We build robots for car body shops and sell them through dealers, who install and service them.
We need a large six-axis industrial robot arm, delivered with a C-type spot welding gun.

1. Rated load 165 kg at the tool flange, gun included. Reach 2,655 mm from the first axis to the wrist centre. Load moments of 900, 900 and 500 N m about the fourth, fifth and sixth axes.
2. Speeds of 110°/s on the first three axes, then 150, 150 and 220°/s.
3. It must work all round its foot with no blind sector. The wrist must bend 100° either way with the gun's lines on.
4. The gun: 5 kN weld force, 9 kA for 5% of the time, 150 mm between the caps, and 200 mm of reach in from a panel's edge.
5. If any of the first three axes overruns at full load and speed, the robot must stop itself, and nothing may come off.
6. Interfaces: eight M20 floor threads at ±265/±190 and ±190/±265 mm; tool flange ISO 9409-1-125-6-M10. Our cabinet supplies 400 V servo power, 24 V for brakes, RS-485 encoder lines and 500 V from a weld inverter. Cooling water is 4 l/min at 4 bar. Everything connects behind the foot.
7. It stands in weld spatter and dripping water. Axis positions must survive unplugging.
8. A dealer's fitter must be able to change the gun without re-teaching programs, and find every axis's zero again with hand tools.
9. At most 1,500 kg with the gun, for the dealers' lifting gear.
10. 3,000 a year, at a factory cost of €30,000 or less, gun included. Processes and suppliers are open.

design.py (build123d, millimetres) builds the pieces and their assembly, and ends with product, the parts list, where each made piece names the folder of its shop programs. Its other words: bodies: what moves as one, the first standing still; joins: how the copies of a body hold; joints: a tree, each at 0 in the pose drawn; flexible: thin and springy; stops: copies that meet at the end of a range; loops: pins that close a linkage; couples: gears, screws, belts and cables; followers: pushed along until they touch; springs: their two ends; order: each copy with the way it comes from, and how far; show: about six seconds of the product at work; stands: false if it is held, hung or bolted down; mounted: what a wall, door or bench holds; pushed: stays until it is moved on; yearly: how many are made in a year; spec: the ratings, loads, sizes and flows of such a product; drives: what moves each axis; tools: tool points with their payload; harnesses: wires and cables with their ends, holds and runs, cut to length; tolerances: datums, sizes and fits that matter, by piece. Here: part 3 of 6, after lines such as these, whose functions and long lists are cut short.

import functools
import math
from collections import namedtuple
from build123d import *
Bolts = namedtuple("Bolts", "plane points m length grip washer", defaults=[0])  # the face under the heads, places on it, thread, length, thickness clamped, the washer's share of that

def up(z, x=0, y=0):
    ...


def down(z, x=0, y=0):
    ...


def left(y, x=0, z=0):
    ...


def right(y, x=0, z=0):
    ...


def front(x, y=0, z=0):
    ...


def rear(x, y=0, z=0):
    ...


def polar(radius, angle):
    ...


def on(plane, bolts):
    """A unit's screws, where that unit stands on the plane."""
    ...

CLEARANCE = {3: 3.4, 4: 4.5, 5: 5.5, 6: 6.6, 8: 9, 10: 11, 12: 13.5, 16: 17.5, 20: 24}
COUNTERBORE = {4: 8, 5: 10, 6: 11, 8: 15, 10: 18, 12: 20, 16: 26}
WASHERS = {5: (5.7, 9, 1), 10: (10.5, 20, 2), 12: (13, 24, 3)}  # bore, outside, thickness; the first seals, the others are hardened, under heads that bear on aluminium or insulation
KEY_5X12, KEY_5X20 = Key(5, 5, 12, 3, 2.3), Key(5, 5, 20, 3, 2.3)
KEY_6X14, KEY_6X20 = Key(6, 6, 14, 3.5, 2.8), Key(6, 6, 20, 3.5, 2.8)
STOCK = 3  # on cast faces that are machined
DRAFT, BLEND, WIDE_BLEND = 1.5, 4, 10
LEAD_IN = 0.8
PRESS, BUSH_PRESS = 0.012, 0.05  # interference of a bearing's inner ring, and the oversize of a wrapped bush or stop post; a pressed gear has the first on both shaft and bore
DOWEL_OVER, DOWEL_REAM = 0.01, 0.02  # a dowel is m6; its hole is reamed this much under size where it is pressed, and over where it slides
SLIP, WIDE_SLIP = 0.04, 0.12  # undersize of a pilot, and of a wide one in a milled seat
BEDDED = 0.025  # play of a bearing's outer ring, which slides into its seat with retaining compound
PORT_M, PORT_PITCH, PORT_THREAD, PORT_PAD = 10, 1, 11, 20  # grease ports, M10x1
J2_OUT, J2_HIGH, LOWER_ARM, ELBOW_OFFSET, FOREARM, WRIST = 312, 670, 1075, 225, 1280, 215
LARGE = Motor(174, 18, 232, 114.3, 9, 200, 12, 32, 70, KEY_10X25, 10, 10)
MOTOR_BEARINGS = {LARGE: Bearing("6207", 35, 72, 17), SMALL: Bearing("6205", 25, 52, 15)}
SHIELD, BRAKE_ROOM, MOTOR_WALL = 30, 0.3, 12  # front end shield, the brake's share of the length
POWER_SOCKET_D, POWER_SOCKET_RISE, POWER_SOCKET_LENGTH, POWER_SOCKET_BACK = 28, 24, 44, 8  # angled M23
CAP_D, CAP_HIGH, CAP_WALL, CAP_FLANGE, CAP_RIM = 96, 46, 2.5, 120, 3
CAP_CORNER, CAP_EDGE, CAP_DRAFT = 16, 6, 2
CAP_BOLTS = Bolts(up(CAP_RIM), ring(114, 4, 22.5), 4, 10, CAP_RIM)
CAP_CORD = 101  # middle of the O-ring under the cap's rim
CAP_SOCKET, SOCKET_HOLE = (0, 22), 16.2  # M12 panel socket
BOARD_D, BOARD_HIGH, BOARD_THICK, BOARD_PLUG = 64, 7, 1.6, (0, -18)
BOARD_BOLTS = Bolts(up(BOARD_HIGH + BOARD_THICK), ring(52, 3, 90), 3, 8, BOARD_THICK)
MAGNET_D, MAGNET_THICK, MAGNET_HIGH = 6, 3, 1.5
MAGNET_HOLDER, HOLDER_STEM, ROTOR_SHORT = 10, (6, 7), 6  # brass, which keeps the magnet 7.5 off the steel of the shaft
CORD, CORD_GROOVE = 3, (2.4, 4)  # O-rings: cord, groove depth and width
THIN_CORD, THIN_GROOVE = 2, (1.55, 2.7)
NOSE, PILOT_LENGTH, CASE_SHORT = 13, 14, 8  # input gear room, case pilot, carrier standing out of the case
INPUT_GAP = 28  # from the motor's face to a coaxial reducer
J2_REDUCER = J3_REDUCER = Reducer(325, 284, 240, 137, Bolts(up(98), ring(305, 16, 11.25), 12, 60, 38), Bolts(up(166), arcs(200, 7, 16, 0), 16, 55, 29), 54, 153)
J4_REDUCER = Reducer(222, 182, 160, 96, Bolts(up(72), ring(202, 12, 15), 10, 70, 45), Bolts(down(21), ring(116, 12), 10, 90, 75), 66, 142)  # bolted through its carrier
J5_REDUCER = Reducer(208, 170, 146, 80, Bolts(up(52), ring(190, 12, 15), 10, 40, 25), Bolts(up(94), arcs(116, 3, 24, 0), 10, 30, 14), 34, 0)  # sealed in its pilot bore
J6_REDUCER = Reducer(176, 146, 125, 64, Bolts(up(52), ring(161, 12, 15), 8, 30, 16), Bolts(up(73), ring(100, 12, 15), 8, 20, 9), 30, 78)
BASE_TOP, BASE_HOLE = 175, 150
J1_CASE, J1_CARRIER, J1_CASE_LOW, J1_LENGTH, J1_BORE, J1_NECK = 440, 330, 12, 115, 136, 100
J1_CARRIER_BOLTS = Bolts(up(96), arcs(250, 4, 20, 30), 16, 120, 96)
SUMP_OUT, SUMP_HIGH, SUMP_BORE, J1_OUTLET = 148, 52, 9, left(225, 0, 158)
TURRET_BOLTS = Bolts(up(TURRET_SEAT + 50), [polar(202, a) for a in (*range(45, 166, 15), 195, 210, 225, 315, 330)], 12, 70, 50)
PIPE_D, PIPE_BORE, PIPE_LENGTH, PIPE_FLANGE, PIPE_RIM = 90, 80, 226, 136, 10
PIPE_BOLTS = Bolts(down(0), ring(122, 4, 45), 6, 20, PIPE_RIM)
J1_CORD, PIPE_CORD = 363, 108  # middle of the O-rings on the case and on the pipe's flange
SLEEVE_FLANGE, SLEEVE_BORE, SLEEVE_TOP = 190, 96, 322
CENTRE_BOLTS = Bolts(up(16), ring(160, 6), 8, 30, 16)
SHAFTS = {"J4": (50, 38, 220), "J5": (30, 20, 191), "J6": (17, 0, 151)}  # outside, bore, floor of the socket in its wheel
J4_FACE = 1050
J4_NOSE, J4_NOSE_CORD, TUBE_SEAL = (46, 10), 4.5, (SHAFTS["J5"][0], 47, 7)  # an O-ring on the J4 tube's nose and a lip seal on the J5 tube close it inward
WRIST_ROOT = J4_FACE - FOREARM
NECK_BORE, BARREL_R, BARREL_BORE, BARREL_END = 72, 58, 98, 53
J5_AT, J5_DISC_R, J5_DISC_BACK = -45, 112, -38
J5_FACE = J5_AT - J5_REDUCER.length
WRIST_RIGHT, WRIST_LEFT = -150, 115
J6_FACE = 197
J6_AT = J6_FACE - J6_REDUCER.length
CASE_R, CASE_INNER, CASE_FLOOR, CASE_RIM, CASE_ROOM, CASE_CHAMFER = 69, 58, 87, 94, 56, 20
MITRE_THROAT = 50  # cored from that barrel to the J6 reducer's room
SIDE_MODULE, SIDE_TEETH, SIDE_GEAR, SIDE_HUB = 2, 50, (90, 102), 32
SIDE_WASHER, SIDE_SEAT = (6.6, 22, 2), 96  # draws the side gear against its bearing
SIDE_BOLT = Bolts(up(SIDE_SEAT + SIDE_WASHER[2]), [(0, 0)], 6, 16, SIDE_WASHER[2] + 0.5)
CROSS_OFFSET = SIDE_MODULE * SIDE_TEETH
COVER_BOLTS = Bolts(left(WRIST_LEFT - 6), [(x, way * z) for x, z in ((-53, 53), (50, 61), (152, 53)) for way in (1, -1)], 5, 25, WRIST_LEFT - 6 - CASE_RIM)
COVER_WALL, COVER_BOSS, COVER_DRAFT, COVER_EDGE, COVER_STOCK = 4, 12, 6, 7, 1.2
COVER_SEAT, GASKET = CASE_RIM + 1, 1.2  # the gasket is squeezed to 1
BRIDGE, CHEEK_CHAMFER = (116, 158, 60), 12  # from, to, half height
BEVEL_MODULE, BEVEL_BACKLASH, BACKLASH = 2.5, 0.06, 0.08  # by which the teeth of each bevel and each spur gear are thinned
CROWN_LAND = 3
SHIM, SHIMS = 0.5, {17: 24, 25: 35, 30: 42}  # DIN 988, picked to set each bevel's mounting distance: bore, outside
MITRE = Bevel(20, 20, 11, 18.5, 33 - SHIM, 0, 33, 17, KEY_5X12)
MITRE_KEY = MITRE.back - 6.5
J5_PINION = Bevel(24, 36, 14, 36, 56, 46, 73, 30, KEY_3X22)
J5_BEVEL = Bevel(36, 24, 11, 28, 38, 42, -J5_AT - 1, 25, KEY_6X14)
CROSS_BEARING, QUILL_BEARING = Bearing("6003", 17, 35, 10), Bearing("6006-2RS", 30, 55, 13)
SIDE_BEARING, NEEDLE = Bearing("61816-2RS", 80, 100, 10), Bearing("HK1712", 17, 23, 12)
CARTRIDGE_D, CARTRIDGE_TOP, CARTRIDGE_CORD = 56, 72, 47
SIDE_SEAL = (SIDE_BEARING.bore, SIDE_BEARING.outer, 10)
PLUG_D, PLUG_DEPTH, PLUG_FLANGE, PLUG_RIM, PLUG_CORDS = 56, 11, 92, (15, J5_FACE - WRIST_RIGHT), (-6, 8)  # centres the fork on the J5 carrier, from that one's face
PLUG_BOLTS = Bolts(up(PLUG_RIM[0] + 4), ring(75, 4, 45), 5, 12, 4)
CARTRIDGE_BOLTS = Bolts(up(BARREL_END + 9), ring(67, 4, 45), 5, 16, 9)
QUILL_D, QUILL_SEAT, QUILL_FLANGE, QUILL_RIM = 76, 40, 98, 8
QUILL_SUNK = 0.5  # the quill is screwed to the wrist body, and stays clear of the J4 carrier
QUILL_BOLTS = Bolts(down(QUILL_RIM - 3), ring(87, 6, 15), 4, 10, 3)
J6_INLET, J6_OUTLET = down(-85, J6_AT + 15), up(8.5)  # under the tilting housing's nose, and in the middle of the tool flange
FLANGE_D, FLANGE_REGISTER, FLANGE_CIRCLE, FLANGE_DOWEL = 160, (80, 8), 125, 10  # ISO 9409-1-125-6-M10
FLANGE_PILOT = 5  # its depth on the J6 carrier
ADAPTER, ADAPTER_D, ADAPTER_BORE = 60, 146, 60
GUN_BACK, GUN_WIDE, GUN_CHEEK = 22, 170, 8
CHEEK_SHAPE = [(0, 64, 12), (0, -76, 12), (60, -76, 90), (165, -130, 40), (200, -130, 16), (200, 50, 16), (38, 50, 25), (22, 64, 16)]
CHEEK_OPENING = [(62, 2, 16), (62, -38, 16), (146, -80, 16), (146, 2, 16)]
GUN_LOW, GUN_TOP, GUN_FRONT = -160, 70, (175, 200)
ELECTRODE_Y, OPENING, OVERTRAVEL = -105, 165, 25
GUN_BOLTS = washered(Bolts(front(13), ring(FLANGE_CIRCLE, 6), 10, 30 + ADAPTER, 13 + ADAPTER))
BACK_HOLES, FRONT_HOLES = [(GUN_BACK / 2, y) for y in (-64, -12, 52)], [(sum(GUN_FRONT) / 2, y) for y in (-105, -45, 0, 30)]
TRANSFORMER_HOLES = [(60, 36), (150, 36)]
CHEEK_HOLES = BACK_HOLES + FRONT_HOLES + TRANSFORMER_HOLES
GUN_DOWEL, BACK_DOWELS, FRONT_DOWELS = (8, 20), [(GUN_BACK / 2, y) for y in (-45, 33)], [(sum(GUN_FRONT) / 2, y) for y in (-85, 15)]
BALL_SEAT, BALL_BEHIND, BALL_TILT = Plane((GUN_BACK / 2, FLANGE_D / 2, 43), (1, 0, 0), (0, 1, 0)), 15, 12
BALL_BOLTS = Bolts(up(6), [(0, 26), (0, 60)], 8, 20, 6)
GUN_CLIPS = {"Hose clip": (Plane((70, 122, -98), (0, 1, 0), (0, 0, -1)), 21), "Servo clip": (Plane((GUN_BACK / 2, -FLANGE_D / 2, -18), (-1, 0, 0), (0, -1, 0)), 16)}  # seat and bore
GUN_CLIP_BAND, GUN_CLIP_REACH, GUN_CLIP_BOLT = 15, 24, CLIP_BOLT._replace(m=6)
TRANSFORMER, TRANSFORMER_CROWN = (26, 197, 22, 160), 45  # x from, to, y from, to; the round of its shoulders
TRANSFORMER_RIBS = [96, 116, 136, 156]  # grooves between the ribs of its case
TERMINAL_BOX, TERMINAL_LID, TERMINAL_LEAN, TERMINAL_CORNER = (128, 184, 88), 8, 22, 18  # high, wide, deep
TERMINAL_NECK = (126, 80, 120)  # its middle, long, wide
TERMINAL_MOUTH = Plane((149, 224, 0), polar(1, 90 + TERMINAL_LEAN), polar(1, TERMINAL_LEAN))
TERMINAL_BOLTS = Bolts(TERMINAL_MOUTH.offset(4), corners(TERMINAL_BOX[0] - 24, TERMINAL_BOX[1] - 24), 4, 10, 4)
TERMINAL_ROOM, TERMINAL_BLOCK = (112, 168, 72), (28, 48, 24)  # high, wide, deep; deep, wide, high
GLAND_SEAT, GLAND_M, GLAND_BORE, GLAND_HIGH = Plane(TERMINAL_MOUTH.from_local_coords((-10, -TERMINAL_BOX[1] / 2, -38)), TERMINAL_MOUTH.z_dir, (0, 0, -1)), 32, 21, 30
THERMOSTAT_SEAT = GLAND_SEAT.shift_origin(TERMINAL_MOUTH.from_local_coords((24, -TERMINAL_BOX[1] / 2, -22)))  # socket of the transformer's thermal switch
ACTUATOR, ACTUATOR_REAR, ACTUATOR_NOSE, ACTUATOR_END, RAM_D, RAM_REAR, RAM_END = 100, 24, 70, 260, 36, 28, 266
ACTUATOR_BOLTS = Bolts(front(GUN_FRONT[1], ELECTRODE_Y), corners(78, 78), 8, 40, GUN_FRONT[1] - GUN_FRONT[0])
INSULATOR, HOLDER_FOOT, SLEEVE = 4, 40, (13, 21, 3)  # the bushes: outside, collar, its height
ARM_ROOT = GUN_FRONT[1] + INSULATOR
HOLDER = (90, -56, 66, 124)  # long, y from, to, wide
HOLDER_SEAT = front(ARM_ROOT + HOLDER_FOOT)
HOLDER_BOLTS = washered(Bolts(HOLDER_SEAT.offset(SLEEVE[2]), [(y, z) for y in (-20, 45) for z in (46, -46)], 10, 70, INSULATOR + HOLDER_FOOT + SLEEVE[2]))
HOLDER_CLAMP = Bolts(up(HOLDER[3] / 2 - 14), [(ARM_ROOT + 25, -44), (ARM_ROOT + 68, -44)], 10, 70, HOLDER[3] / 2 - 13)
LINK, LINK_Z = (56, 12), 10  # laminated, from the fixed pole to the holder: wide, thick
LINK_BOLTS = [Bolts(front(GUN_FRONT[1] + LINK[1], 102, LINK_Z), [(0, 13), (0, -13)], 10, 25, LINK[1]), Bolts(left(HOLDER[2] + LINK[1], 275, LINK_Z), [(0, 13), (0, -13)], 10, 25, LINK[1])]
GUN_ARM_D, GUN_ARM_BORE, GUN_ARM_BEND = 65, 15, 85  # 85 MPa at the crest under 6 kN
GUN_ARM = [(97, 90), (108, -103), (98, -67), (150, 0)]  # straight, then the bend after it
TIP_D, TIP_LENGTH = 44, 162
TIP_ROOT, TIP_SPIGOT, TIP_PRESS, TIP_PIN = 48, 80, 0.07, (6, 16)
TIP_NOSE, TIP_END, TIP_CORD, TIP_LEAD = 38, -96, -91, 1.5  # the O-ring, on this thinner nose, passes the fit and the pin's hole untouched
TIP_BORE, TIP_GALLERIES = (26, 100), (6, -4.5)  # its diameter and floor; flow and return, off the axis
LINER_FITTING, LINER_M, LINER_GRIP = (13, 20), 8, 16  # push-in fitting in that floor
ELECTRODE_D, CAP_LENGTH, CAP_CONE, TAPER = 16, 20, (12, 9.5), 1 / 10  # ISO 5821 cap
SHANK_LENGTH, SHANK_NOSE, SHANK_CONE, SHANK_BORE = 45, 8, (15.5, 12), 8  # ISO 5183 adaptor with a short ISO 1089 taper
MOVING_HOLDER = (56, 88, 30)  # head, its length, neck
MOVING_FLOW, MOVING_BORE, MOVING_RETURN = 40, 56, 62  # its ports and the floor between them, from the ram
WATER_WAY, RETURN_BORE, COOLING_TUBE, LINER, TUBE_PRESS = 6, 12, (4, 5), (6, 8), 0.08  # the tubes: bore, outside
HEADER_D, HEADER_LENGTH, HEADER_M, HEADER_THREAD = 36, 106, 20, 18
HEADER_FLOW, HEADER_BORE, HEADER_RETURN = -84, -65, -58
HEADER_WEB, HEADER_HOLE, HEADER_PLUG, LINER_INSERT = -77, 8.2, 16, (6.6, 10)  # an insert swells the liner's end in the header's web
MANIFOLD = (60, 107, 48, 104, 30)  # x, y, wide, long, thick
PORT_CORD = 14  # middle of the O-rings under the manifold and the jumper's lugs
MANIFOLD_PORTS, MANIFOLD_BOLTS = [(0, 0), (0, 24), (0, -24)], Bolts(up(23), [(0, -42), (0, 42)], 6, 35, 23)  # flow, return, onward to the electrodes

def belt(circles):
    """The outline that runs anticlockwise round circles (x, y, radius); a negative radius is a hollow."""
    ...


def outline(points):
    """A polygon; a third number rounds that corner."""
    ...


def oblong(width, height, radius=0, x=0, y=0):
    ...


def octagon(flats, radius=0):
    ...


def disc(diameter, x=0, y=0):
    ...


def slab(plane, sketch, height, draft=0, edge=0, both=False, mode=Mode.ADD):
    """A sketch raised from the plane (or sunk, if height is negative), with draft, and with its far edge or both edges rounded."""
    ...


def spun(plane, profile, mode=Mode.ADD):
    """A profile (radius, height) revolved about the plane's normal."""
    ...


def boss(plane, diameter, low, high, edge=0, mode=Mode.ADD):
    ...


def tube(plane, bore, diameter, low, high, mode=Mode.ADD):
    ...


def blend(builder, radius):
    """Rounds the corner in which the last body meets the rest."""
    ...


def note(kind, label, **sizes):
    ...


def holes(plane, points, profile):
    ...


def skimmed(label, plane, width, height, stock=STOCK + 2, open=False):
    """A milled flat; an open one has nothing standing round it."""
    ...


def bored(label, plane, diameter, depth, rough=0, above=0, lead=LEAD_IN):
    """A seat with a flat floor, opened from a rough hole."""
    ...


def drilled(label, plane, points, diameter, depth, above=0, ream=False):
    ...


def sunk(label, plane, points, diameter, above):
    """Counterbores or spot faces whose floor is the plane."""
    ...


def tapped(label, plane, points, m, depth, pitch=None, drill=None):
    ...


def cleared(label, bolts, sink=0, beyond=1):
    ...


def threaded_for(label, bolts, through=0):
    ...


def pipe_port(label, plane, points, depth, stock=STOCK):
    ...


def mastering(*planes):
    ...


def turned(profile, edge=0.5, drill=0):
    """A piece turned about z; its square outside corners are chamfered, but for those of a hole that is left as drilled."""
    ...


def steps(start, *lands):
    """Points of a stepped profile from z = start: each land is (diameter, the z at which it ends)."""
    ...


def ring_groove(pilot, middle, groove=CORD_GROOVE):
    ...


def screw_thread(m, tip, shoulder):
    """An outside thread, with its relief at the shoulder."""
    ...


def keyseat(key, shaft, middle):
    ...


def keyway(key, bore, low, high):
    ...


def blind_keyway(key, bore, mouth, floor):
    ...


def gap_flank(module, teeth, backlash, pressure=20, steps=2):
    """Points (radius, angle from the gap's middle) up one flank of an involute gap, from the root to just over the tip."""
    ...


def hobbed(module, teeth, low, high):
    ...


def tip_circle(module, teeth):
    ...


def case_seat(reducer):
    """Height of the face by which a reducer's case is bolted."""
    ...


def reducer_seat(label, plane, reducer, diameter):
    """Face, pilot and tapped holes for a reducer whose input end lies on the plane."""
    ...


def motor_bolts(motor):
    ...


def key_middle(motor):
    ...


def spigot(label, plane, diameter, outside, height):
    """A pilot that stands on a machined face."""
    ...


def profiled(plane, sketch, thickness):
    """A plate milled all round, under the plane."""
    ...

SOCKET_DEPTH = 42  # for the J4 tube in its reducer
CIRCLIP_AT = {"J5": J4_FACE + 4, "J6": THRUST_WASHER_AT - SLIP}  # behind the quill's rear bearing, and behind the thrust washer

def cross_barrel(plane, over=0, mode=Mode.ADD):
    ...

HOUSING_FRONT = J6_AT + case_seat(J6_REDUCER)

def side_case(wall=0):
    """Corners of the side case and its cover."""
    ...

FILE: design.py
@functools.cache
def tilt_casting():
    face, nose = HOUSING_FRONT + STOCK, J6_REDUCER.flange / 2
    start, end, half = BRIDGE
    with BuildPart() as casting:
        slab(left(CASE_RIM + STOCK), outline(side_case()), CASE_INNER - CASE_RIM - STOCK, edge=4)
        cheek = [(0, 0, J5_DISC_R), (end - 20, 20 - half, 20), (end - 20, half - 20, 20)]
        slab(right(J5_FACE - 1), belt(cheek), J5_FACE - 1 - WRIST_RIGHT)
        chamfer(casting.faces().sort_by(Axis.Y)[0].edges(), CHEEK_CHAMFER)
        spun(left(J5_FACE), [(0, -2), (J5_REDUCER.carrier / 2 + 1, -2), (J5_REDUCER.carrier / 2 - 7, STOCK), (0, STOCK)])
        slab(left(J5_FACE - 8), oblong(end - start - 2, 2 * half - 4, 16, (start + end) / 2 - 1), -J5_FACE + 8 - 30)
        spun(front(0), [(0, start), (56, start, 10), (nose, start + 26, 10), (nose, face), (0, face)])
        blend(casting, WIDE_BLEND)
        cross_barrel(left(0, CROSS_OFFSET))
        slab(left(CASE_RIM + 5), belt([(0, 0, CASE_ROOM), (CROSS_OFFSET, 0, CASE_ROOM)]), CASE_FLOOR - CASE_RIM - 5, DRAFT, 2, mode=Mode.SUBTRACT)
        boss(left(0), SIDE_BEARING.outer - 14, CASE_INNER - 5, CASE_RIM, mode=Mode.SUBTRACT)
        spun(left(0, CROSS_OFFSET), [(0, -29.5), (30, -29.5, 18), (30, 34.5, 2), (CARTRIDGE_D / 2 - STOCK, 39), (CARTRIDGE_D / 2 - STOCK, CASE_RIM), (0, CASE_RIM)], Mode.SUBTRACT)
        spun(front(0), [(0, CROSS_OFFSET), (MITRE_THROAT / 2, CROSS_OFFSET), (MITRE_THROAT / 2, start), (39, J6_AT - 1.5), (60, J6_AT - 1.5), (62, J6_AT + NOSE - 2), (J6_REDUCER.pilot / 2 - STOCK - 1, J6_AT + NOSE - 2),
                        (J6_REDUCER.pilot / 2 - STOCK, face + 5), (0, face + 5)], Mode.SUBTRACT)
    return casting.part


def make_tilting_housing():
    with BuildPart() as housing:
        add(tilt_casting())
        skimmed("cover face", left(CASE_RIM, CROSS_OFFSET / 2), 250, 150, open=True)
        bored("side bearing", left(CASE_FLOOR), SIDE_BEARING.outer + BEDDED, CASE_FLOOR - CARTRIDGE_TOP + SIDE_BEARING.width, SIDE_BEARING.outer - 16)
        bored("bearing shoulder", left(CARTRIDGE_TOP - SIDE_BEARING.width), SIDE_BEARING.outer - 7, 5, SIDE_BEARING.outer - 16, lead=0)
        bored("cartridge head", left(CASE_FLOOR, CROSS_OFFSET), SIDE_BEARING.bore + 2, CASE_FLOOR - BARREL_END, CARTRIDGE_D - 2 * STOCK - 2, lead=0)
        bored("cartridge", left(BARREL_END, CROSS_OFFSET), CARTRIDGE_D, BARREL_END - MITRE.end + 1, CARTRIDGE_D - 2 * STOCK - 2)
        threaded_for("cartridge", on(left(0, CROSS_OFFSET), CARTRIDGE_BOLTS))
        threaded_for("cover", COVER_BOLTS)
        cleared("J5 carrier screws", on(right(J5_AT), J5_REDUCER.carrier_bolts), 12, STOCK + 1)
        bored("plug's flange", right(WRIST_RIGHT), PLUG_FLANGE + 1, PLUG_RIM[1] - PLUG_RIM[0], above=1, lead=0)
        bored("centring plug", right(J5_FACE - PLUG_RIM[0]), PLUG_D, PLUG_RIM[0] + STOCK + 1)
        threaded_for("centring plug", on(right(J5_FACE), PLUG_BOLTS))
        mastering(up(J5_DISC_R + 1, 0, J5_FACE - 7), up(J6_REDUCER.flange / 2 + 1, HOUSING_FRONT - 10))
        reducer_seat("J6 reducer", front(J6_AT), J6_REDUCER, J6_REDUCER.flange + 4)
        pipe_port("J6 grease inlet", J6_INLET, [(0, 0)], 33, STOCK + 1)
        note("flank", "J5 carrier face", plane=left(J5_FACE), d=J5_REDUCER.carrier)
        boss(left(J5_FACE), J5_REDUCER.carrier + 4, 0, STOCK + 1, mode=Mode.SUBTRACT)
    return housing.part


def make_centring_plug():
    """Goes through the fork's cheek into the J5 carrier once the fork is in place, and seals in both bores."""
    with BuildPart() as plug:
        turned([(0, -PLUG_DEPTH), *steps(-PLUG_DEPTH, (PLUG_D - SLIP, PLUG_RIM[0]), (PLUG_FLANGE, PLUG_RIM[1])), (0, PLUG_RIM[1])], LEAD_IN)
        for middle in PLUG_CORDS:
            ring_groove(PLUG_D, middle)
        cleared("flange", PLUG_BOLTS, PLUG_RIM[1] - PLUG_BOLTS.plane.origin.Z)
        pipe_port("wrist grease outlet", up(PLUG_RIM[1] - STOCK), [(0, 0)], PLUG_RIM[1] + PLUG_DEPTH - 2)
    return plug.part


COVER_PORT = left(WRIST_LEFT, CROSS_OFFSET / 2, 36)


def cover_skin():
    """The die-cast pan's outside, with its screw pockets."""
    with BuildPart(mode=Mode.PRIVATE) as skin:
        slab(left(COVER_SEAT), outline(side_case()), WRIST_LEFT - COVER_SEAT, COVER_DRAFT, COVER_EDGE)
        for x, y in COVER_BOLTS.points:
            out = Vector(round((x - CROSS_OFFSET / 2) / CROSS_OFFSET), math.copysign(1, y)) * COVER_BOSS
            slab(COVER_BOLTS.plane, belt([(x, y, COUNTERBORE[5] / 2), (x + out.X, y + out.Y, COUNTERBORE[5] / 2 + 2)]), COVER_EDGE, -COVER_DRAFT, mode=Mode.SUBTRACT)
    return skin.part


def cover_room():
    deep = WRIST_LEFT - COVER_SEAT - COVER_WALL
    with BuildPart(mode=Mode.PRIVATE) as room:
        slab(left(COVER_SEAT), outline(side_case(COVER_WALL + 1)), deep, COVER_DRAFT, COVER_EDGE - COVER_WALL)
        holes(left(COVER_SEAT), COVER_BOLTS.points, [(COVER_BOSS / 2, 0), (COVER_BOSS / 2 + 2, deep)])
        holes(COVER_PORT, [(0, 0)], [(PORT_M / 2 + 3.5, -2 * COVER_WALL), (PORT_M / 2 + 4.5, -COVER_WALL)])
    return room.part


def make_wrist_cover():
    with BuildPart() as cover:
        add(cover_skin())
        add(cover_room(), mode=Mode.SUBTRACT)
        skimmed("sealing face", right(COVER_SEAT, CROSS_OFFSET / 2), 244, 144, COVER_STOCK, open=True)
        cleared("screws", COVER_BOLTS)
        pipe_port("wrist grease inlet", COVER_PORT, [(0, 0)], 14, 0)
    return cover.part


def make_wrist_gasket():
    with BuildPart() as gasket:
        slab(Plane.XY, outline(side_case()), GASKET)
        slab(Plane.XY, belt([(0, 0, CASE_ROOM), (CROSS_OFFSET, 0, CASE_ROOM)]), GASKET, mode=Mode.SUBTRACT)
        drilled("screws", up(GASKET), COVER_BOLTS.points, CLEARANCE[COVER_BOLTS.m], GASKET)
    return gasket.part


def pitch_cone(gear):
    """Cone distance, the ways along and across the pitch cone, and the teeth of the back cone's spur gear."""
    cone = math.atan2(gear.teeth, gear.mate)
    return BEVEL_MODULE * math.hypot(gear.teeth, gear.mate) / 2, Vector(math.sin(cone), 0, math.cos(cone)), Vector(math.cos(cone), 0, -math.sin(cone)), gear.teeth / math.cos(cone)


def bevel_flank(gear):
    """Points up one flank of the gap that lies on x, at the heel; the flank runs straight from each to the apex."""
    distance, along, across, spur = pitch_cone(gear)
    return [along * distance + across * (u - BEVEL_MODULE * spur / 2) + Vector(0, v) for u, v in (polar(*point) for point in gap_flank(BEVEL_MODULE, spur, BEVEL_BACKLASH, steps=6))]


def bevel_gear(gear):
    """Straight bevel gear, z from the apex toward its back."""
    distance, along, across, _ = pitch_cone(gear)
    toe, bore, end = 1 - gear.width / distance, (gear.bore - PRESS) / 2, gear.end - SHIM
    at = lambda share, height: tuple((along * distance + across * height * BEVEL_MODULE) * share)[::2]
    tip, crown = at(toe, 1), at(int(at(1, 1)[0]) / at(1, 1)[0], 1)
    nose = [(tip[0] - 1.5, gear.nose), (tip[0] - 1.5, tip[1]), tip] if gear.teeth > gear.mate else [at(gear.nose / at(1, 1)[1], 1)]
    heel = at(1.06, -1.5)
    back = [(crown[0], crown[1] + CROWN_LAND), (int(heel[0]), heel[1]), (int(heel[0]), gear.back)] if gear.teeth <= gear.mate else [(crown[0], gear.back)]  # a back cone lets the cutter out
    hub = steps(gear.back, (gear.hub, end)) if gear.hub else []
    with BuildPart() as bevel:
        turned([(bore, gear.nose), *nose, crown, *back, *hub, (bore, end)], 0.4)
        flank = bevel_flank(gear)
        section = flank + [Vector(p.X, -p.Y, p.Z) for p in flank[::-1]]
        gap = Solid.make_loft([Wire.make_polygon([p * share for p in section]) for share in (toe - 0.08, 1.22)], ruled=True)
        add([Rot(0, 0, (k + 0.5) * 360 / gear.teeth) * gap for k in range(gear.teeth)], mode=Mode.SUBTRACT)
        keyway(gear.key, gear.bore, gear.nose, end)
    return bevel.part


def make_mitre_gear():
    return bevel_gear(MITRE)


def make_j5_bevel_pinion():
    return bevel_gear(J5_PINION)


def make_j5_bevel_gear():
    return bevel_gear(J5_BEVEL)


def make_quill():
    """Carries the J5 tube on two bearings, up to its bevel pinion; z from the J4 carrier's face."""
    end, rear_seat = -WRIST_ROOT - J5_PINION.end, CIRCLIP_AT["J5"] - J4_FACE + QUILL_BEARING.width
    with BuildPart() as quill:
        turned(steps(QUILL_SUNK, (QUILL_FLANGE, QUILL_RIM), (QUILL_D - SLIP, QUILL_RIM + QUILL_SEAT), (NECK_BORE - 6, end))
               + steps(end, (QUILL_BEARING.outer + BEDDED, end - QUILL_BEARING.width), (QUILL_BEARING.outer - 5, rear_seat), (QUILL_BEARING.outer + BEDDED, QUILL_SUNK)))
        cleared("flange", QUILL_BOLTS, QUILL_RIM - QUILL_SUNK - QUILL_BOLTS.grip)
    return quill.part


def make_cartridge():
    rim, seat = CARTRIDGE_TOP + SIDE_SEAL[2] + 1, CROSS_BEARING.outer + BEDDED
    with BuildPart() as cartridge:
        turned(steps(MITRE.end, (CARTRIDGE_D - SLIP, BARREL_END), (SIDE_BEARING.bore + PRESS, rim))
               + steps(rim, (seat, CARTRIDGE_TOP - CROSS_BEARING.width), (CROSS_BEARING.outer - 5, MITRE.end + CROSS_BEARING.width), (seat, MITRE.end)))
        ring_groove(CARTRIDGE_D, CARTRIDGE_CORD)
        cleared("head", CARTRIDGE_BOLTS, rim - CARTRIDGE_BOLTS.plane.origin.Z)
    return cartridge.part


CROSS_KEYS = [(MITRE.key, MITRE_KEY), (KEY_5X20, CARTRIDGE_TOP + 11.5)]


def make_cross_shaft():
    """Its collar lies between the two bearings' inner rings."""
    seat, end = MITRE.bore + PRESS, SIDE_BOLT.plane.origin.Z - SIDE_BOLT.grip
    with BuildPart() as shaft:
        turned([(0, MITRE.nose), *steps(MITRE.nose, (seat, MITRE.end + CROSS_BEARING.width), (MITRE.bore + 4, CARTRIDGE_TOP - CROSS_BEARING.width), (seat, CARTRIDGE_TOP), (MITRE.bore - SLIP / 2, end)), (0, end)])
        for key, middle in CROSS_KEYS:
            keyseat(key, MITRE.bore, middle)
        threaded_for("side gear", SIDE_BOLT)
    return shaft.part


def make_side_gear():
    """It slides onto its key, and one screw clamps it."""
    with BuildPart() as gear:
        turned(steps(CARTRIDGE_TOP, (SIDE_HUB - 6, CARTRIDGE_TOP + 2), (SIDE_HUB, SIDE_GEAR[0]), (tip_circle(SIDE_MODULE, SIDE_TEETH), SIDE_GEAR[1]))
               + steps(SIDE_GEAR[1], (SIDE_WASHER[1] + 2, SIDE_SEAT), (MITRE.bore, CARTRIDGE_TOP)))
        keyway(KEY_5X20, MITRE.bore, CARTRIDGE_TOP, SIDE_SEAT)
        hobbed(SIDE_MODULE, SIDE_TEETH, *SIDE_GEAR)
    return gear.part


def make_tool_flange():
    """z from the J6 carrier's face."""
    thick = WRIST - J6_FACE
    with BuildPart() as flange:
        turned([(0, 0), (J6_REDUCER.carrier / 2, 0), (J6_REDUCER.carrier / 2, -FLANGE_PILOT), *steps(-FLANGE_PILOT, (J6_REDUCER.pilot - 2, 7), (FLANGE_D, thick)),
                *steps(thick, (FLANGE_REGISTER[0], thick - FLANGE_REGISTER[1])), (0, thick - FLANGE_REGISTER[1])])
        cleared("carrier screws", on(up(-J6_REDUCER.length), J6_REDUCER.carrier_bolts), thick - J6_REDUCER.carrier_bolts.grip)
        tapped("tool screws", up(thick), GUN_BOLTS.points, GUN_BOLTS.m, thick + FLANGE_PILOT + 3)
        pipe_port("J6 grease outlet", J6_OUTLET, [(0, 0)], PORT_THREAD + 2, thick - FLANGE_REGISTER[1] - J6_OUTLET.origin.Z)
        drilled("tool dowel", up(thick), [(0, -FLANGE_CIRCLE / 2)], FLANGE_DOWEL, 11, ream=True)
        mastering(left(FLANGE_D / 2 + 1, 0, thick - 5.5))
    return flange.part


# ================================================================ encoders, z from the motor's rear face
def make_encoder_cap():
    with BuildPart() as cap:
        slab(Plane.XY, octagon(CAP_FLANGE, 12), CAP_RIM, DRAFT)
        slab(Plane.XY, octagon(CAP_D, CAP_CORNER), CAP_HIGH, CAP_DRAFT, CAP_EDGE)
        blend(cap, 1.5)
        slab(Plane.XY, octagon(CAP_D - 2 * CAP_WALL, CAP_CORNER - CAP_WALL), CAP_HIGH - CAP_WALL, CAP_DRAFT, CAP_EDGE - CAP_WALL, mode=Mode.SUBTRACT)
        drilled("socket", up(CAP_HIGH), [CAP_SOCKET], SOCKET_HOLE, CAP_WALL)
        cleared("screws", CAP_BOLTS)
    return cap.part


def make_magnet_holder():
    stem, top = -ROTOR_SHORT - HOLDER_STEM[1], MAGNET_HIGH + MAGNET_THICK - 1
    with BuildPart() as holder:
        turned([(0, stem), *steps(stem, (HOLDER_STEM[0] - SLIP, -ROTOR_SHORT), (MAGNET_HOLDER, top)), (0, top)], 0.3)
        drilled("magnet", up(top), [(0, 0)], MAGNET_D + 0.1, MAGNET_THICK - 1)
    return holder.part


def make_encoder_board():
    with BuildPart() as board:
        slab(Plane.XY, disc(BOARD_D), BOARD_THICK)
        drilled("screws", up(BOARD_THICK), BOARD_BOLTS.points, 3.2, BOARD_THICK)
    return board.part


# ================================================================ welding gun
def cheek_bolts(points):
    return [Bolts(side(sign * (GUN_WIDE / 2 + GUN_CHEEK)), [(x, sign * y) for x, y in points], 8, 25, GUN_CHEEK) for side, sign in ((up, 1), (down, -1))]


def cheek_dowels(points):
    for side, sign in ((up, 1), (down, -1)):
        drilled("cheek's dowels", side(sign * GUN_WIDE / 2), [(x, sign * y) for x, y in points], GUN_DOWEL[0] - DOWEL_REAM, GUN_DOWEL[1] - GUN_CHEEK + 1, ream=True)


def cheek_threads(points):
    for bolts in cheek_bolts(points):
        threaded_for("cheek", bolts)


def make_gun_adapter():
    """z from the tool flange. Its far end repeats that flange's register and dowel hole."""
    register, depth = FLANGE_REGISTER
    with BuildPart() as adapter:
        turned(steps(2 - depth, (register - SLIP, 0), (ADAPTER_D, ADAPTER)) + steps(ADAPTER, (register, ADAPTER - depth), (ADAPTER_BORE, 2 - depth)), 1)
        drilled("flange screws", up(ADAPTER), GUN_BOLTS.points, CLEARANCE[GUN_BOLTS.m], ADAPTER + 1)
        for face, way in ((up(ADAPTER), -1), (down(0), 1)):
            drilled("dowel", face, [(0, way * FLANGE_CIRCLE / 2)], FLANGE_DOWEL, 11, ream=True)
    return adapter.part


def make_gun_back():
    register = FLANGE_REGISTER[1] - 2
    with BuildPart() as back:
        profiled(front(GUN_BACK), oblong(FLANGE_D, GUN_WIDE - SLIP, 8), GUN_BACK + register)
        spigot("flange register", rear(0), FLANGE_REGISTER[0] - SLIP, 240, register)
        cleared("flange screws", GUN_BOLTS, GUN_BACK + ADAPTER - GUN_BOLTS.grip + GUN_BOLTS.washer, 1 - ADAPTER)
        drilled("dowel", rear(0), [(0, FLANGE_CIRCLE / 2)], FLANGE_DOWEL, 11, ream=True)
        drilled("way to the J6 grease outlet", front(GUN_BACK), [(0, 0)], PORT_PAD, GUN_BACK + register + 1)
        cheek_threads(BACK_HOLES)
        cheek_dowels(BACK_DOWELS)
        threaded_for("pack holder", on(BALL_SEAT, BALL_BOLTS))
        threaded_for("clip", on(GUN_CLIPS["Servo clip"][0], GUN_CLIP_BOLT))
    return back.part


def make_gun_front():
    thick, side = GUN_FRONT[1] - GUN_FRONT[0], [(GUN_TOP, GUN_WIDE / 2, 12), (GUN_LOW + 32, GUN_WIDE / 2, 20), (GUN_LOW, ACTUATOR / 2, 20)]
    with BuildPart() as plate:
        profiled(front(GUN_FRONT[1]), outline(side + [(y, -z, r) for y, z, r in side[::-1]]), thick)
        bored("actuator", front(GUN_FRONT[1], ELECTRODE_Y), ACTUATOR_NOSE, thick + 1)
        cleared("actuator screws", ACTUATOR_BOLTS)
        bored("room round the water header", front(GUN_FRONT[1]), HEADER_D + 8, thick + 1)
        threaded_for("arm holder", HOLDER_BOLTS, thick)
        cheek_threads(FRONT_HOLES)
        cheek_dowels(FRONT_DOWELS)
    return plate.part


def make_gun_cheek():
    with BuildPart() as cheek:
        slab(Plane.XY, outline(CHEEK_SHAPE), GUN_CHEEK)
        slab(Plane.XY, belt(CHEEK_OPENING), GUN_CHEEK, mode=Mode.SUBTRACT)
        drilled("screws", up(GUN_CHEEK), CHEEK_HOLES, CLEARANCE[8], GUN_CHEEK)
        drilled("dowels", up(GUN_CHEEK), BACK_DOWELS + FRONT_DOWELS, GUN_DOWEL[0] + DOWEL_REAM, GUN_CHEEK + 1, ream=True)
    return cheek.part


def holder_outline(margin=0):
    _, low, high, wide = HOLDER
    return outline([(y, way * (wide / 2 + margin), radius + margin) for y, way, radius in ((low - margin, -1, 6), (high + margin, -1, 20), (high + margin, 1, 20), (low - margin, 1, 6))])


def make_arm_holder():
    length, low, *_ = HOLDER
    face = front(ARM_ROOT + length)
    with BuildPart() as holder:
        profiled(face, holder_outline(), length)
        bored("arm", face, GUN_ARM_D, length + 1)
        sunk("fixing screws", HOLDER_SEAT, HOLDER_BOLTS.points, SLEEVE[1] + 2, length - HOLDER_FOOT)
        drilled("insulating bushes", HOLDER_SEAT, HOLDER_BOLTS.points, SLEEVE[0], HOLDER_FOOT + 1)
        cleared("clamp screws", HOLDER_CLAMP, 14, 0)
        threaded_for("clamp screws", HOLDER_CLAMP)
        threaded_for("link", LINK_BOLTS[1])
        note("slit", "clamp slit", plane=up(1), width=2, start=(ARM_ROOT, low), end=(ARM_ROOT + length, low), depth=-low - GUN_ARM_D / 2 + 2)
        slab(up(-1), oblong(length, -low, 0, ARM_ROOT + length / 2, low / 2), 2, mode=Mode.SUBTRACT)
    return holder.part


def make_insulating_plate():
    with BuildPart() as plate:
        profiled(front(ARM_ROOT), holder_outline(2), INSULATOR)
        bored("water header", front(ARM_ROOT), HEADER_D + 1, INSULATOR + 0.5, lead=0)
        drilled("screws", front(ARM_ROOT), HOLDER_BOLTS.points, CLEARANCE[HOLDER_BOLTS.m], INSULATOR + 1)
    return plate.part


def make_insulating_bush():
    outside, collar, high = SLEEVE
    bore, end = WASHERS[HOLDER_BOLTS.m][0], -HOLDER_FOOT / 2
    with BuildPart() as bush:
        turned(steps(end, (outside - 0.2, 0), (collar, high)) + steps(high, (bore, end)), 0.3, bore)
    return bush.part


def gun_arm_line():
    """The arm's centre line, and the place and heading at which it ends."""
    at, heading, edges = Vector(ARM_ROOT, 0), 0, []
    for straight, bend in GUN_ARM:
        edges.append(Edge.make_line(at, at := at + Vector(polar(straight, heading))))
        if bend:
            chord = Vector(polar(2 * GUN_ARM_BEND * math.sin(math.radians(abs(bend)) / 2), heading + bend / 2))
            edges.append(Edge.make_tangent_arc(at, polar(1, heading), at := at + chord))
            heading += bend
    return Wire(edges), Plane(at, polar(1, heading + 90), polar(1, heading))


ARM_END = gun_arm_line()[1]
SHANK_AT = ARM_END.origin + ARM_END.z_dir * ((ELECTRODE_Y - ARM_END.origin.Y) / ARM_END.z_dir.Y)  # where the electrodes' line crosses the arm tip
SHANK_FOOT = SHANK_AT.X - 8
MOVING_FOOT = SHANK_FOOT - OPENING - 2 * (SHANK_LENGTH + CAP_LENGTH)
MOVING_LENGTH = MOVING_FOOT + SHANK_CONE[1] - RAM_END
SEAT_DEPTH = SHANK_CONE[1] + 2  # the taper goes on past the shank's foot
SEAT_FLOOR = SHANK_CONE[0] - TAPER * SEAT_DEPTH
TUBE_END = SHANK_LENGTH + CAP_CONE[1] - 2.5  # from a shank's foot
TUBE_LENGTHS = {"Short cooling tube": TUBE_END + 11, "Long cooling tube": round(MOVING_FOOT + TUBE_END - RAM_END - MOVING_FLOW - 5)}
TIP_PIN_SEAT = left(GUN_ARM_D / 2 + 1, 0, -TIP_SPIGOT / 2)


def drill_point(plane, diameter):
    holes(plane, [(0, 0)], [(0.1, -0.3 * diameter), (diameter / 2, 0)])


def make_gun_arm():
    with BuildPart() as arm:
        sweep(front(ARM_ROOT) * (disc(GUN_ARM_D) - disc(GUN_ARM_BORE)), gun_arm_line()[0])
        tapped("water header", rear(ARM_ROOT), [(0, 0)], HEADER_M, HEADER_THREAD + 4)
        for bore, mouth, floor in ((TIP_ROOT, 0, -TIP_SPIGOT - 2), (TIP_NOSE, -TIP_SPIGOT - 4, TIP_END - 2)):
            drilled("arm tip", ARM_END.offset(mouth), [(0, 0)], bore, mouth - floor, ream=True)
            holes(ARM_END.offset(mouth), [(0, 0)], [(bore / 2 - 1, -TIP_LEAD - 1), (bore / 2 + TIP_LEAD + 1, 1)])
            drill_point(ARM_END.offset(floor), bore - 0.5)
        drilled("pin", Plane(ARM_END.location * TIP_PIN_SEAT.location), [(0, 0)], TIP_PIN[0] - DOWEL_REAM, TIP_PIN[1], ream=True)
    return arm.part


def make_arm_tip():
    """The liner feeds the far gallery, and this the cooling tube; the water comes back round the tube, by the near gallery."""
    mouth = Plane(ARM_END.location.inverse() * rear(SHANK_FOOT - SHANK_CONE[1], ELECTRODE_Y).location)
    (bore, floor), (flow, back), crossing = TIP_BORE, TIP_GALLERIES, (SHANK_AT - ARM_END.origin).length
    with BuildPart() as tip:
        turned([(0, TIP_END), *steps(TIP_END, (TIP_NOSE - WIDE_SLIP, -TIP_SPIGOT), (TIP_ROOT + TIP_PRESS, 10)), (TIP_D / 2, 70), (TIP_D / 2, TIP_LENGTH, 4), (0, TIP_LENGTH)], 1.5)
        ring_groove(TIP_NOSE, TIP_CORD)
        drilled("water way", down(TIP_END), [(0, 0)], bore, floor - TIP_END)
        tapped("gallery", down(floor, flow), [(0, 0)], LINER_M, LINER_M, PORT_PITCH, round(crossing + 4 - floor))
        drilled("gallery", down(floor, back), [(0, 0)], WATER_WAY, crossing - 4 - floor)
        drill_point(down(crossing - 4, back), WATER_WAY)
        drilled("pin", TIP_PIN_SEAT, [(0, 0)], TIP_PIN[0] + DOWEL_REAM, TIP_PIN[1] + 1, ream=True)
        sunk("shank", mouth, [(0, 0)], ELECTRODE_D + 4, 5)
        drilled("return room", mouth, [(0, 0)], RETURN_BORE, SEAT_DEPTH + 1.5)
        holes(mouth.offset(-SEAT_DEPTH - 1.5), [(0, 0)], [(0.1, -0.19 * RETURN_BORE), (RETURN_BORE / 2, -0.1), (RETURN_BORE / 2, 0)])  # the drill's point
        note("taper", "shank's taper", plane=mouth, d=SHANK_CONE[0], floor=SEAT_FLOOR, depth=SEAT_DEPTH)
        holes(mouth, [(0, 0)], [(SEAT_FLOOR / 2, -SEAT_DEPTH), (SHANK_CONE[0] / 2, 0)])
        drilled("cooling tube", mouth, [(0, 0)], COOLING_TUBE[1] - TUBE_PRESS, SEAT_DEPTH + 13, ream=True)
    return tip.part


def make_electrode_shank():
    (foot, seat), nose, end = SHANK_CONE, CAP_CONE[0], SHANK_LENGTH + SHANK_NOSE
    with BuildPart() as shank:  # both cones run on past their sockets' mouths, so that they can draw in
        turned([(SHANK_BORE / 2, 0), ((foot - TAPER * seat) / 2, 0), (ELECTRODE_D / 2, seat + (ELECTRODE_D - foot) / TAPER), (ELECTRODE_D / 2, SHANK_LENGTH - 2),
                (nose / 2 + TAPER, SHANK_LENGTH - 2), ((nose - TAPER * SHANK_NOSE) / 2, end), (SHANK_BORE / 2, end)], drill=SHANK_BORE)
    return shank.part


def make_cooling_tube(name):
    with BuildPart() as pipe:
        turned(steps(-TUBE_LENGTHS[name], (COOLING_TUBE[1], 0)) + steps(0, (COOLING_TUBE[0], -TUBE_LENGTHS[name])), 0)
    return pipe.part


def make_short_cooling_tube():
    return make_cooling_tube("Short cooling tube")


def make_long_cooling_tube():
    return make_cooling_tube("Long cooling tube")


JUMPER_SEAT, MOVING_PORT = front(MOVING_HOLDER[0] / 2 - 5, 0, MOVING_RETURN), rear(2 - MOVING_HOLDER[0] / 2, 0, MOVING_FLOW)
JUMPER_BOLTS = Bolts(up(20), [(16, 0), (-16, 0)], 8, 30, 20)
HEADER_FLAT = front(HEADER_D / 2 - 3)
HEADER_PORTS = [(0, HEADER_FLOW), (0, HEADER_RETURN)]

def make_moving_holder():
    head, head_length, neck = MOVING_HOLDER
    length, lug = MOVING_LENGTH, Plane(JUMPER_SEAT.location * Rot(0, 0, -90))
    with BuildPart() as holder:
        turned([(0, 0), *steps(0, (head, head_length), (neck, length - 50)), (neck / 2 - 3, length), (SHANK_CONE[0] / 2, length), (SEAT_FLOOR / 2, length - SEAT_DEPTH), (0, length - SEAT_DEPTH)], 1)
        drilled("water way", up(length), [(0, 0)], RETURN_BORE, length - MOVING_BORE)
        drilled("cooling tube", up(MOVING_BORE), [(0, 0)], COOLING_TUBE[1] - TUBE_PRESS, MOVING_BORE - MOVING_FLOW, ream=True)
        tapped("ram", down(0), [(0, 0)], 16, 23.5)
        skimmed("jumper flat", JUMPER_SEAT, head + 10, 54, 6)
        threaded_for("jumper", on(lug, JUMPER_BOLTS))
        drilled("return port", lug, [(0, 0)], WATER_WAY, lug.origin.X)
        pipe_port("flow port", MOVING_PORT, [(0, 0)], 3 - MOVING_PORT.origin.X)
    return holder.part


def make_water_header():
    """Screwed into the arm's root with thread sealant. It feeds the liner, and takes the water back from round it.

    A cone leads the loose liner through the web, where its end is seen and fixed from behind, before the plug goes in."""
    with BuildPart() as header:
        turned([(0, -HEADER_LENGTH), *steps(-HEADER_LENGTH, (HEADER_D, 0), (HEADER_M, HEADER_THREAD)), (0, HEADER_THREAD)], 1.5)
        screw_thread(HEADER_M, HEADER_THREAD, 0)
        drilled("water way", up(HEADER_THREAD), [(0, 0)], RETURN_BORE, HEADER_THREAD - HEADER_BORE)
        drill_point(up(HEADER_BORE), RETURN_BORE)
        drilled("liner", up(HEADER_BORE), [(0, 0)], HEADER_HOLE, HEADER_BORE - HEADER_WEB + 1)
        tapped("plug", down(-HEADER_LENGTH), [(0, 0)], HEADER_PLUG, 14, 1.5)
        drilled("flow room", down(-HEADER_LENGTH), [(0, 0)], HEADER_PLUG - 2, HEADER_LENGTH + HEADER_WEB)
        skimmed("flat", front(HEADER_FLAT.origin.X, 0, (HEADER_FLOW + HEADER_RETURN) / 2), HEADER_D + 10, 48, 4)
        tapped("hose fittings", HEADER_FLAT, HEADER_PORTS, PORT_M, HEADER_FLAT.origin.X - 1, PORT_PITCH)
    return header.part


def make_water_manifold():
    with BuildPart() as manifold:
        profiled(up(MANIFOLD[4]), oblong(*MANIFOLD[2:4], 14), MANIFOLD[4])
        tapped("hose nipples", up(MANIFOLD[4]), MANIFOLD_PORTS, PORT_M, PORT_THREAD, PORT_PITCH, MANIFOLD[4] + 1)
        sunk("O-rings", down(CORD_GROOVE[0]), MANIFOLD_PORTS, PORT_CORD + CORD_GROOVE[1], CORD_GROOVE[0])
        cleared("screws", MANIFOLD_BOLTS, MANIFOLD[4] - MANIFOLD_BOLTS.grip)
    return manifold.part


# ================================================================ bought: motors, z from the flange's face along the shaft
def brake_wall(motor):
    return -motor.length * (1 - BRAKE_ROOM)


def motor_bearing_places(motor):
    return [-SHIELD + 3, brake_wall(motor)]


def power_socket(motor):
    """The mouth of the angled power socket, which faces the flange."""
    return up(POWER_SOCKET_BACK + POWER_SOCKET_LENGTH - motor.length, motor.square / 2 + POWER_SOCKET_RISE)


def face_groove(middle, low, groove=CORD_GROOVE):
    tube(Plane.XY, middle - groove[1], middle + groove[1], low, low + groove[0], Mode.SUBTRACT)


def make_motor_frame(motor):
    bearing, inner, back = MOTOR_BEARINGS[motor], motor.square - 2 * MOTOR_WALL, down(-motor.length)
    (nose, tail), mouth = motor_bearing_places(motor), power_socket(motor)
    with BuildPart() as frame:
        slab(Plane.XY, oblong(motor.square, motor.square, 12), -motor.plate)
        slab(Plane.XY, octagon(motor.square, 6), -SHIELD - 12)
        slab(Plane.XY, octagon(motor.square - 3, 4), -motor.length + 5)  # laminations
        slab(up(tail + bearing.width), octagon(motor.square, 6), -motor.length - tail - bearing.width, edge=2)
        spun(Plane.XY, [(0, 0), *steps(0, (motor.pilot - SLIP, motor.pilot_length - 1)), (motor.pilot / 2 - 1, motor.pilot_length), (0, motor.pilot_length)])
        ring_groove(motor.pilot, motor.pilot_length / 2)
        slab(front(motor.square / 2, 0, POWER_SOCKET_BACK + 14 - motor.length), oblong(26, 26, 4), POWER_SOCKET_RISE)
        boss(mouth, POWER_SOCKET_D, -POWER_SOCKET_LENGTH, 0, 1)
        for at in BOARD_BOLTS.points:
            slab(back, disc(7, *at), BOARD_HIGH)
        spun(Plane.XY, [(0, -motor.length), *steps(-motor.length, (14, 14 - motor.length), (inner, tail), (bearing.outer, tail + bearing.width), (inner, nose),
                                                 (bearing.outer, nose + bearing.width), (motor.shaft + 1, motor.pilot_length)), (0, motor.pilot_length)], Mode.SUBTRACT)
        cleared("flange", motor_bolts(motor), beyond=0)
        face_groove(CAP_CORD, -motor.length, THIN_GROOVE)
        for bolts in (CAP_BOLTS, BOARD_BOLTS):
            threaded_for("encoder", on(back, bolts))
    return frame.part


def winding_span(motor):
    nose, tail = motor_bearing_places(motor)
    return tail + MOTOR_BEARINGS[motor].width + 2, nose - 2


def make_motor_winding(motor):
    low, high = winding_span(motor)
    outside, bore = motor.square - 2 * MOTOR_WALL, 0.58 * motor.square
    with BuildPart() as winding:
        spun(Plane.XY, steps(low, (outside - 8, low + 14), (outside, high - 14), (outside - 8, high)) + steps(high, (bore + 6, high - 14), (bore, low + 14), (bore + 6, low)))
    return winding.part


def make_motor_brake(motor):
    low, high, outside = 14 - motor.length, brake_wall(motor) - 2, motor.square - 2 * MOTOR_WALL - 6
    with BuildPart() as brake:
        spun(Plane.XY, steps(low, (outside, high)) + steps(high, (40, high - 4), (outside - 14, high - 10), (40, low)))
    return brake.part


def make_motor_rotor(motor):
    bearing, (low, high), (nose, tail) = MOTOR_BEARINGS[motor], winding_span(motor), motor_bearing_places(motor)
    end, lining = ROTOR_SHORT - motor.length, brake_wall(motor) - 9
    with BuildPart() as rotor:
        spun(Plane.XY, [(0, end), *steps(end, (12, 16 - motor.length), (30, lining - 2.8), (motor.square - 2 * MOTOR_WALL - 24, lining + 2.8), (bearing.bore - SLIP, low - 1.9), (44, low + 14),
                                         (0.58 * motor.square - 2, high - 14), (44, nose - 0.1), (bearing.bore - SLIP, nose + bearing.width - 1), (motor.shaft - SLIP / 2, motor.shaft_length - 1)),
                        (motor.shaft / 2 - 1, motor.shaft_length), (0, motor.shaft_length)])
        drilled("magnet holder", down(end), [(0, 0)], HOLDER_STEM[0], HOLDER_STEM[1] + 1)
        keyseat(motor.key, motor.shaft, key_middle(motor))
        threaded_for("gear", gear_bolt(motor))
    return rotor.part


def gear_bolt(motor):
    return Bolts(up(motor.shaft_length + motor.web), [(0, 0)], motor.end_m, {10: 30, 8: 20}[motor.end_m], motor.web)


def make_motor_bearing(motor):
    bearing = MOTOR_BEARINGS[motor]
    with BuildPart() as whole:
        tube(Plane.XY, bearing.bore, bearing.outer, 0, bearing.width)
    return whole.part


# ================================================================ bought: reducers
def main_bearings(reducer):
    """Where the two angular contact bearings lie, and their width."""
    width = reducer.length // 8
    return [NOSE + 3, reducer.length - CASE_SHORT - 8 - width], width


def make_main_bearing(carrier, width):
    with BuildPart() as bearing:
        tube(Plane.XY, carrier - 6, carrier + 7, 0, width)
    return bearing.part


def bearing_grooves(carrier, places, width, play):
    for z in places:
        tube(Plane.XY, carrier - 6 - 2 * play, carrier + 7, z - play, z + width + play, Mode.SUBTRACT)


def make_reducer_case(reducer):
    seat, end = case_seat(reducer), reducer.length - CASE_SHORT
    relief = [(reducer.pilot - 12, seat - PILOT_LENGTH)] if seat - PILOT_LENGTH > NOSE else []
    with BuildPart() as case:
        turned(steps(NOSE, *relief, (reducer.pilot - WIDE_SLIP, seat), (reducer.flange, seat + reducer.case_bolts.grip), (reducer.pilot, end)) + steps(end, (reducer.carrier + 1, NOSE)), 1)
        bearing_grooves(reducer.carrier, *main_bearings(reducer), 0)
        ring_groove(reducer.pilot, seat - PILOT_LENGTH / 2)
        cleared("flange", reducer.case_bolts, beyond=0)
    return case.part


def make_reducer_carrier(reducer):
    end, collar, bolts = reducer.length, reducer.length / 2, reducer.carrier_bolts
    recess = (PLUG_D, end - PLUG_DEPTH - 1) if reducer is J5_REDUCER else (reducer.bore + 4 if reducer is J4_REDUCER else 0.55 * reducer.carrier, end - 3)
    with BuildPart() as carrier:
        turned(steps(0, (0.8 * reducer.carrier, NOSE), (reducer.carrier - (SLIP / 2 if reducer is J6_REDUCER else WIDE_SLIP), end))
               + steps(end, recess, (reducer.bore, collar + 5), (reducer.bore + 10, collar - 5), (reducer.bore, 0)), 1)
        bearing_grooves(reducer.carrier, *main_bearings(reducer), SLIP)
        if reducer.cord:
            face_groove(reducer.cord, end - CORD_GROOVE[0])
        if reducer is J4_REDUCER:
            cleared("output", bolts, end - bolts.grip)
        else:
            threaded_for("output", bolts)
    return carrier.part


def make_input_gear():
    """The sun gear that comes with the J2 and J3 reducers; z from the motor's face."""
    start, web, end = LARGE.shaft_length - LARGE.key.length - 4, LARGE.shaft_length + LARGE.web, INPUT_GAP + 115
    with BuildPart() as gear:
        turned(steps(start, (J2_REDUCER.bore - 2, web), (34, end - 18), (42, end)) + steps(end, (COUNTERBORE[LARGE.end_m], web), (CLEARANCE[LARGE.end_m], LARGE.shaft_length), (LARGE.shaft, start)))
        blind_keyway(LARGE.key, LARGE.shaft, start, LARGE.shaft_length)
    return gear.part


def input_lands(reducer):
    collar = reducer.length / 2
    return (reducer.bore - 0.1, collar - 4.95), (reducer.bore + 9, collar + 4.95), (reducer.bore - 0.1, reducer.length - 14)


def make_j4_input():
    (outside, bore, _), end, keyed_to = SHAFTS["J4"], input_lands(J4_REDUCER)[-1][1], SOCKET_DEPTH - J4_NOSE[1]
    with BuildPart() as sleeve:
        turned(steps(0, *input_lands(J4_REDUCER)) + steps(end, (TUBE_SEAL[1], end - TUBE_SEAL[2]), (bore, SOCKET_DEPTH), (J4_NOSE[0], keyed_to), (outside, 0)), 1)
        blind_keyway(KEY_6X20, outside, 0, keyed_to)
    return sleeve.part


STUB_KEYS = {J5_BEVEL: J5_BEVEL.end - 8, MITRE: MITRE_KEY}


def make_stub_input(reducer, gear, start):
    """A reducer's input shaft, with a keyed stub for a bevel gear; z from the cones' apex."""
    lands = [(d, z + start) for d, z in input_lands(reducer)]
    with BuildPart() as shaft:
        turned([(0, gear.nose), *steps(gear.nose, (gear.bore + PRESS, gear.end), *lands), (0, lands[-1][1])])
        keyseat(gear.key, gear.bore, STUB_KEYS[gear])
    return shaft.part


J1_BEARINGS = [26, 84], 20


def make_j1_case():
    with BuildPart() as case:
        turned(steps(J1_CASE_LOW, (J1_CASE - 36, 62), (J1_CASE - WIDE_SLIP, J1_LENGTH)) + steps(J1_LENGTH, (J1_CARRIER + 1, J1_CASE_LOW)), 1)
        bearing_grooves(J1_CARRIER, *J1_BEARINGS, 0)
        face_groove(J1_CORD, J1_LENGTH - CORD_GROOVE[0])
        threaded_for("turret", on(up(-BASE_TOP), TURRET_BOLTS))
    return case.part


def make_j1_carrier():
    top = J1_LENGTH - 2
    with BuildPart() as carrier:
        turned(steps(0, (J1_CARRIER - WIDE_SLIP, top)) + steps(top, (J1_BORE, 90), (J1_BORE + 10, 80), (J1_BORE, 40), (J1_NECK, PIPE_RIM), (PIPE_FLANGE, 0)), 1)
        bearing_grooves(J1_CARRIER, *J1_BEARINGS, SLIP)
        cleared("base screws", J1_CARRIER_BOLTS, top - J1_CARRIER_BOLTS.grip)
        face_groove(PIPE_CORD, PIPE_RIM)
        threaded_for("cable pipe", PIPE_BOLTS)
        drilled("sump", up(SUMP_HIGH), [(0, SUMP_OUT)], SUMP_BORE, SUMP_HIGH)
        drilled("from the discs' room", left(J1_CARRIER / 2, 0, SUMP_HIGH), [(0, 0)], SUMP_BORE + 1, J1_CARRIER / 2 - SUMP_OUT + 5)
    return carrier.part


def make_j1_sleeve():
    top = SLEEVE_TOP - BASE_TOP
    with BuildPart() as sleeve:
        turned(steps(50, (J1_BORE - 0.1, 80.05), (J1_BORE + 9, 89.95), (J1_BORE - 0.1, top - 22), (SLEEVE_FLANGE - SLIP, top)) + steps(top, (SLEEVE_BORE, 50)))
        threaded_for("centre gear", on(up(top), CENTRE_BOLTS))
    return sleeve.part


# ================================================================ bought: gun units
def transformer_section(low, less=0):
    top, half = TRANSFORMER[3] - less, GUN_WIDE / 2 - less
    return outline([(low, -half, 8), (top, -half, TRANSFORMER_CROWN - less), (top, half, TRANSFORMER_CROWN - less), (low, half, 8)])


def make_terminal_lid():
    with BuildPart() as lid:
        slab(TERMINAL_MOUTH, oblong(*TERMINAL_BOX[:2], TERMINAL_CORNER), TERMINAL_LID, edge=4)
        cleared("screws", TERMINAL_BOLTS, TERMINAL_LID - TERMINAL_BOLTS.grip)
    return lid.part


TERMINAL_FLOOR = Plane(TERMINAL_MOUTH.from_local_coords((0, TERMINAL_ROOM[1] / 2, -38)), GLAND_SEAT.x_dir, GLAND_SEAT.z_dir)


def make_terminal_block():
    with BuildPart() as block:
        slab(TERMINAL_FLOOR, oblong(*TERMINAL_BLOCK[:2], 2), TERMINAL_BLOCK[2])
    return block.part


def make_transformer():
    x0, x1, y0, y1 = TRANSFORMER
    with BuildPart() as transformer:
        slab(rear(POTTING), transformer_section(y0), POTTING - x0, edge=7)
        for x in TRANSFORMER_RIBS:
            slab(front(x - 4), oblong(y1 - y0, GUN_WIDE + 2, 0, (y0 + y1) / 2 + 38) - transformer_section(y0, 4), 8, mode=Mode.SUBTRACT)
        slab(MANIFOLD_SEAT, oblong(*MANIFOLD[2:4], 14), -TRANSFORMER_CROWN)
        boss(GUN_CLIPS["Hose clip"][0], 18, -20, 0)
        threaded_for("clip", on(GUN_CLIPS["Hose clip"][0], GUN_CLIP_BOLT))
        slab(TERMINAL_MOUTH, oblong(*TERMINAL_BOX[:2], TERMINAL_CORNER), TERMINAL_LID - TERMINAL_BOX[2], edge=TERMINAL_CORNER - 2)
        slab(left(y1 - 14, TERMINAL_NECK[0]), oblong(*TERMINAL_NECK[1:], 14), 30)
        slab(TERMINAL_MOUTH, oblong(*TERMINAL_ROOM[:2], 28), -TERMINAL_ROOM[2], mode=Mode.SUBTRACT)
        threaded_for("terminal lid", TERMINAL_BOLTS)
        tapped("gland", GLAND_SEAT, [(0, 0)], GLAND_M, (TERMINAL_BOX[1] - TERMINAL_ROOM[1]) / 2, 1.5)
        tapped("thermostat socket", THERMOSTAT_SEAT, [(0, 0)], 16, 12, 1.5)
        cheek_threads(TRANSFORMER_HOLES)
        threaded_for("water manifold", on(MANIFOLD_SEAT, MANIFOLD_BOLTS))
        flow, back, onward = MANIFOLD_PORTS
        drilled("water ways", MANIFOLD_SEAT, [flow, onward], 9, 100)
        slab(MANIFOLD_SEAT.offset(-100), belt([(*flow, 4.5), (*onward, 4.5)]), 9, mode=Mode.SUBTRACT)
        drilled("water return", MANIFOLD_SEAT, [back], 9, GUN_WIDE / 2 - JUMPER_POLE.origin.Z + 5)
        pole_water_way()
    return transformer.part


MANIFOLD_SEAT, POTTING = up(GUN_WIDE / 2, *MANIFOLD[:2]), GUN_FRONT[0] - 1
JUMPER_POLE = Plane((GUN_FRONT[1], MANIFOLD[1] + MANIFOLD_PORTS[1][1], -46), (0, -1, 0), (1, 0, 0))


def pole_water_way():
    drilled("water from the jumper", JUMPER_POLE, [(0, 0)], WATER_WAY, GUN_FRONT[1] - MANIFOLD[0])


def make_rectifier():
    """The transformer's potted front, with its two secondary poles."""
    with BuildPart() as rectifier:
        slab(front(POTTING), transformer_section(GUN_TOP + 4), TRANSFORMER[1] - POTTING, edge=7)
        for middle, size in ((LINK_BOLTS[0].plane.origin, (32, LINK[0] + 2)), (JUMPER_POLE.origin, (LUG[0] + 2, LUG[1] + 2))):
            slab(front(POTTING), oblong(*size, 4, middle.Y, middle.Z), GUN_FRONT[1] - POTTING)
        threaded_for("link", LINK_BOLTS[0])
        threaded_for("jumper", on(JUMPER_POLE, JUMPER_BOLTS))
        pole_water_way()
    return rectifier.part


def make_pole_link():
    (wide, thick), x, y = LINK, GUN_FRONT[1], HOLDER[2]
    top, toe = LINK_BOLTS[0].plane.origin.Y + 14, LINK_BOLTS[1].plane.origin.X + 14
    with BuildPart() as link:
        slab(up(LINK_Z - wide / 2), outline([(x, top), (x, y, thick + 8), (toe, y), (toe, y + thick), (x + thick, y + thick, 8), (x + thick, top)]), wide)
        for bolts in LINK_BOLTS:
            cleared("screws", bolts)
    return link.part
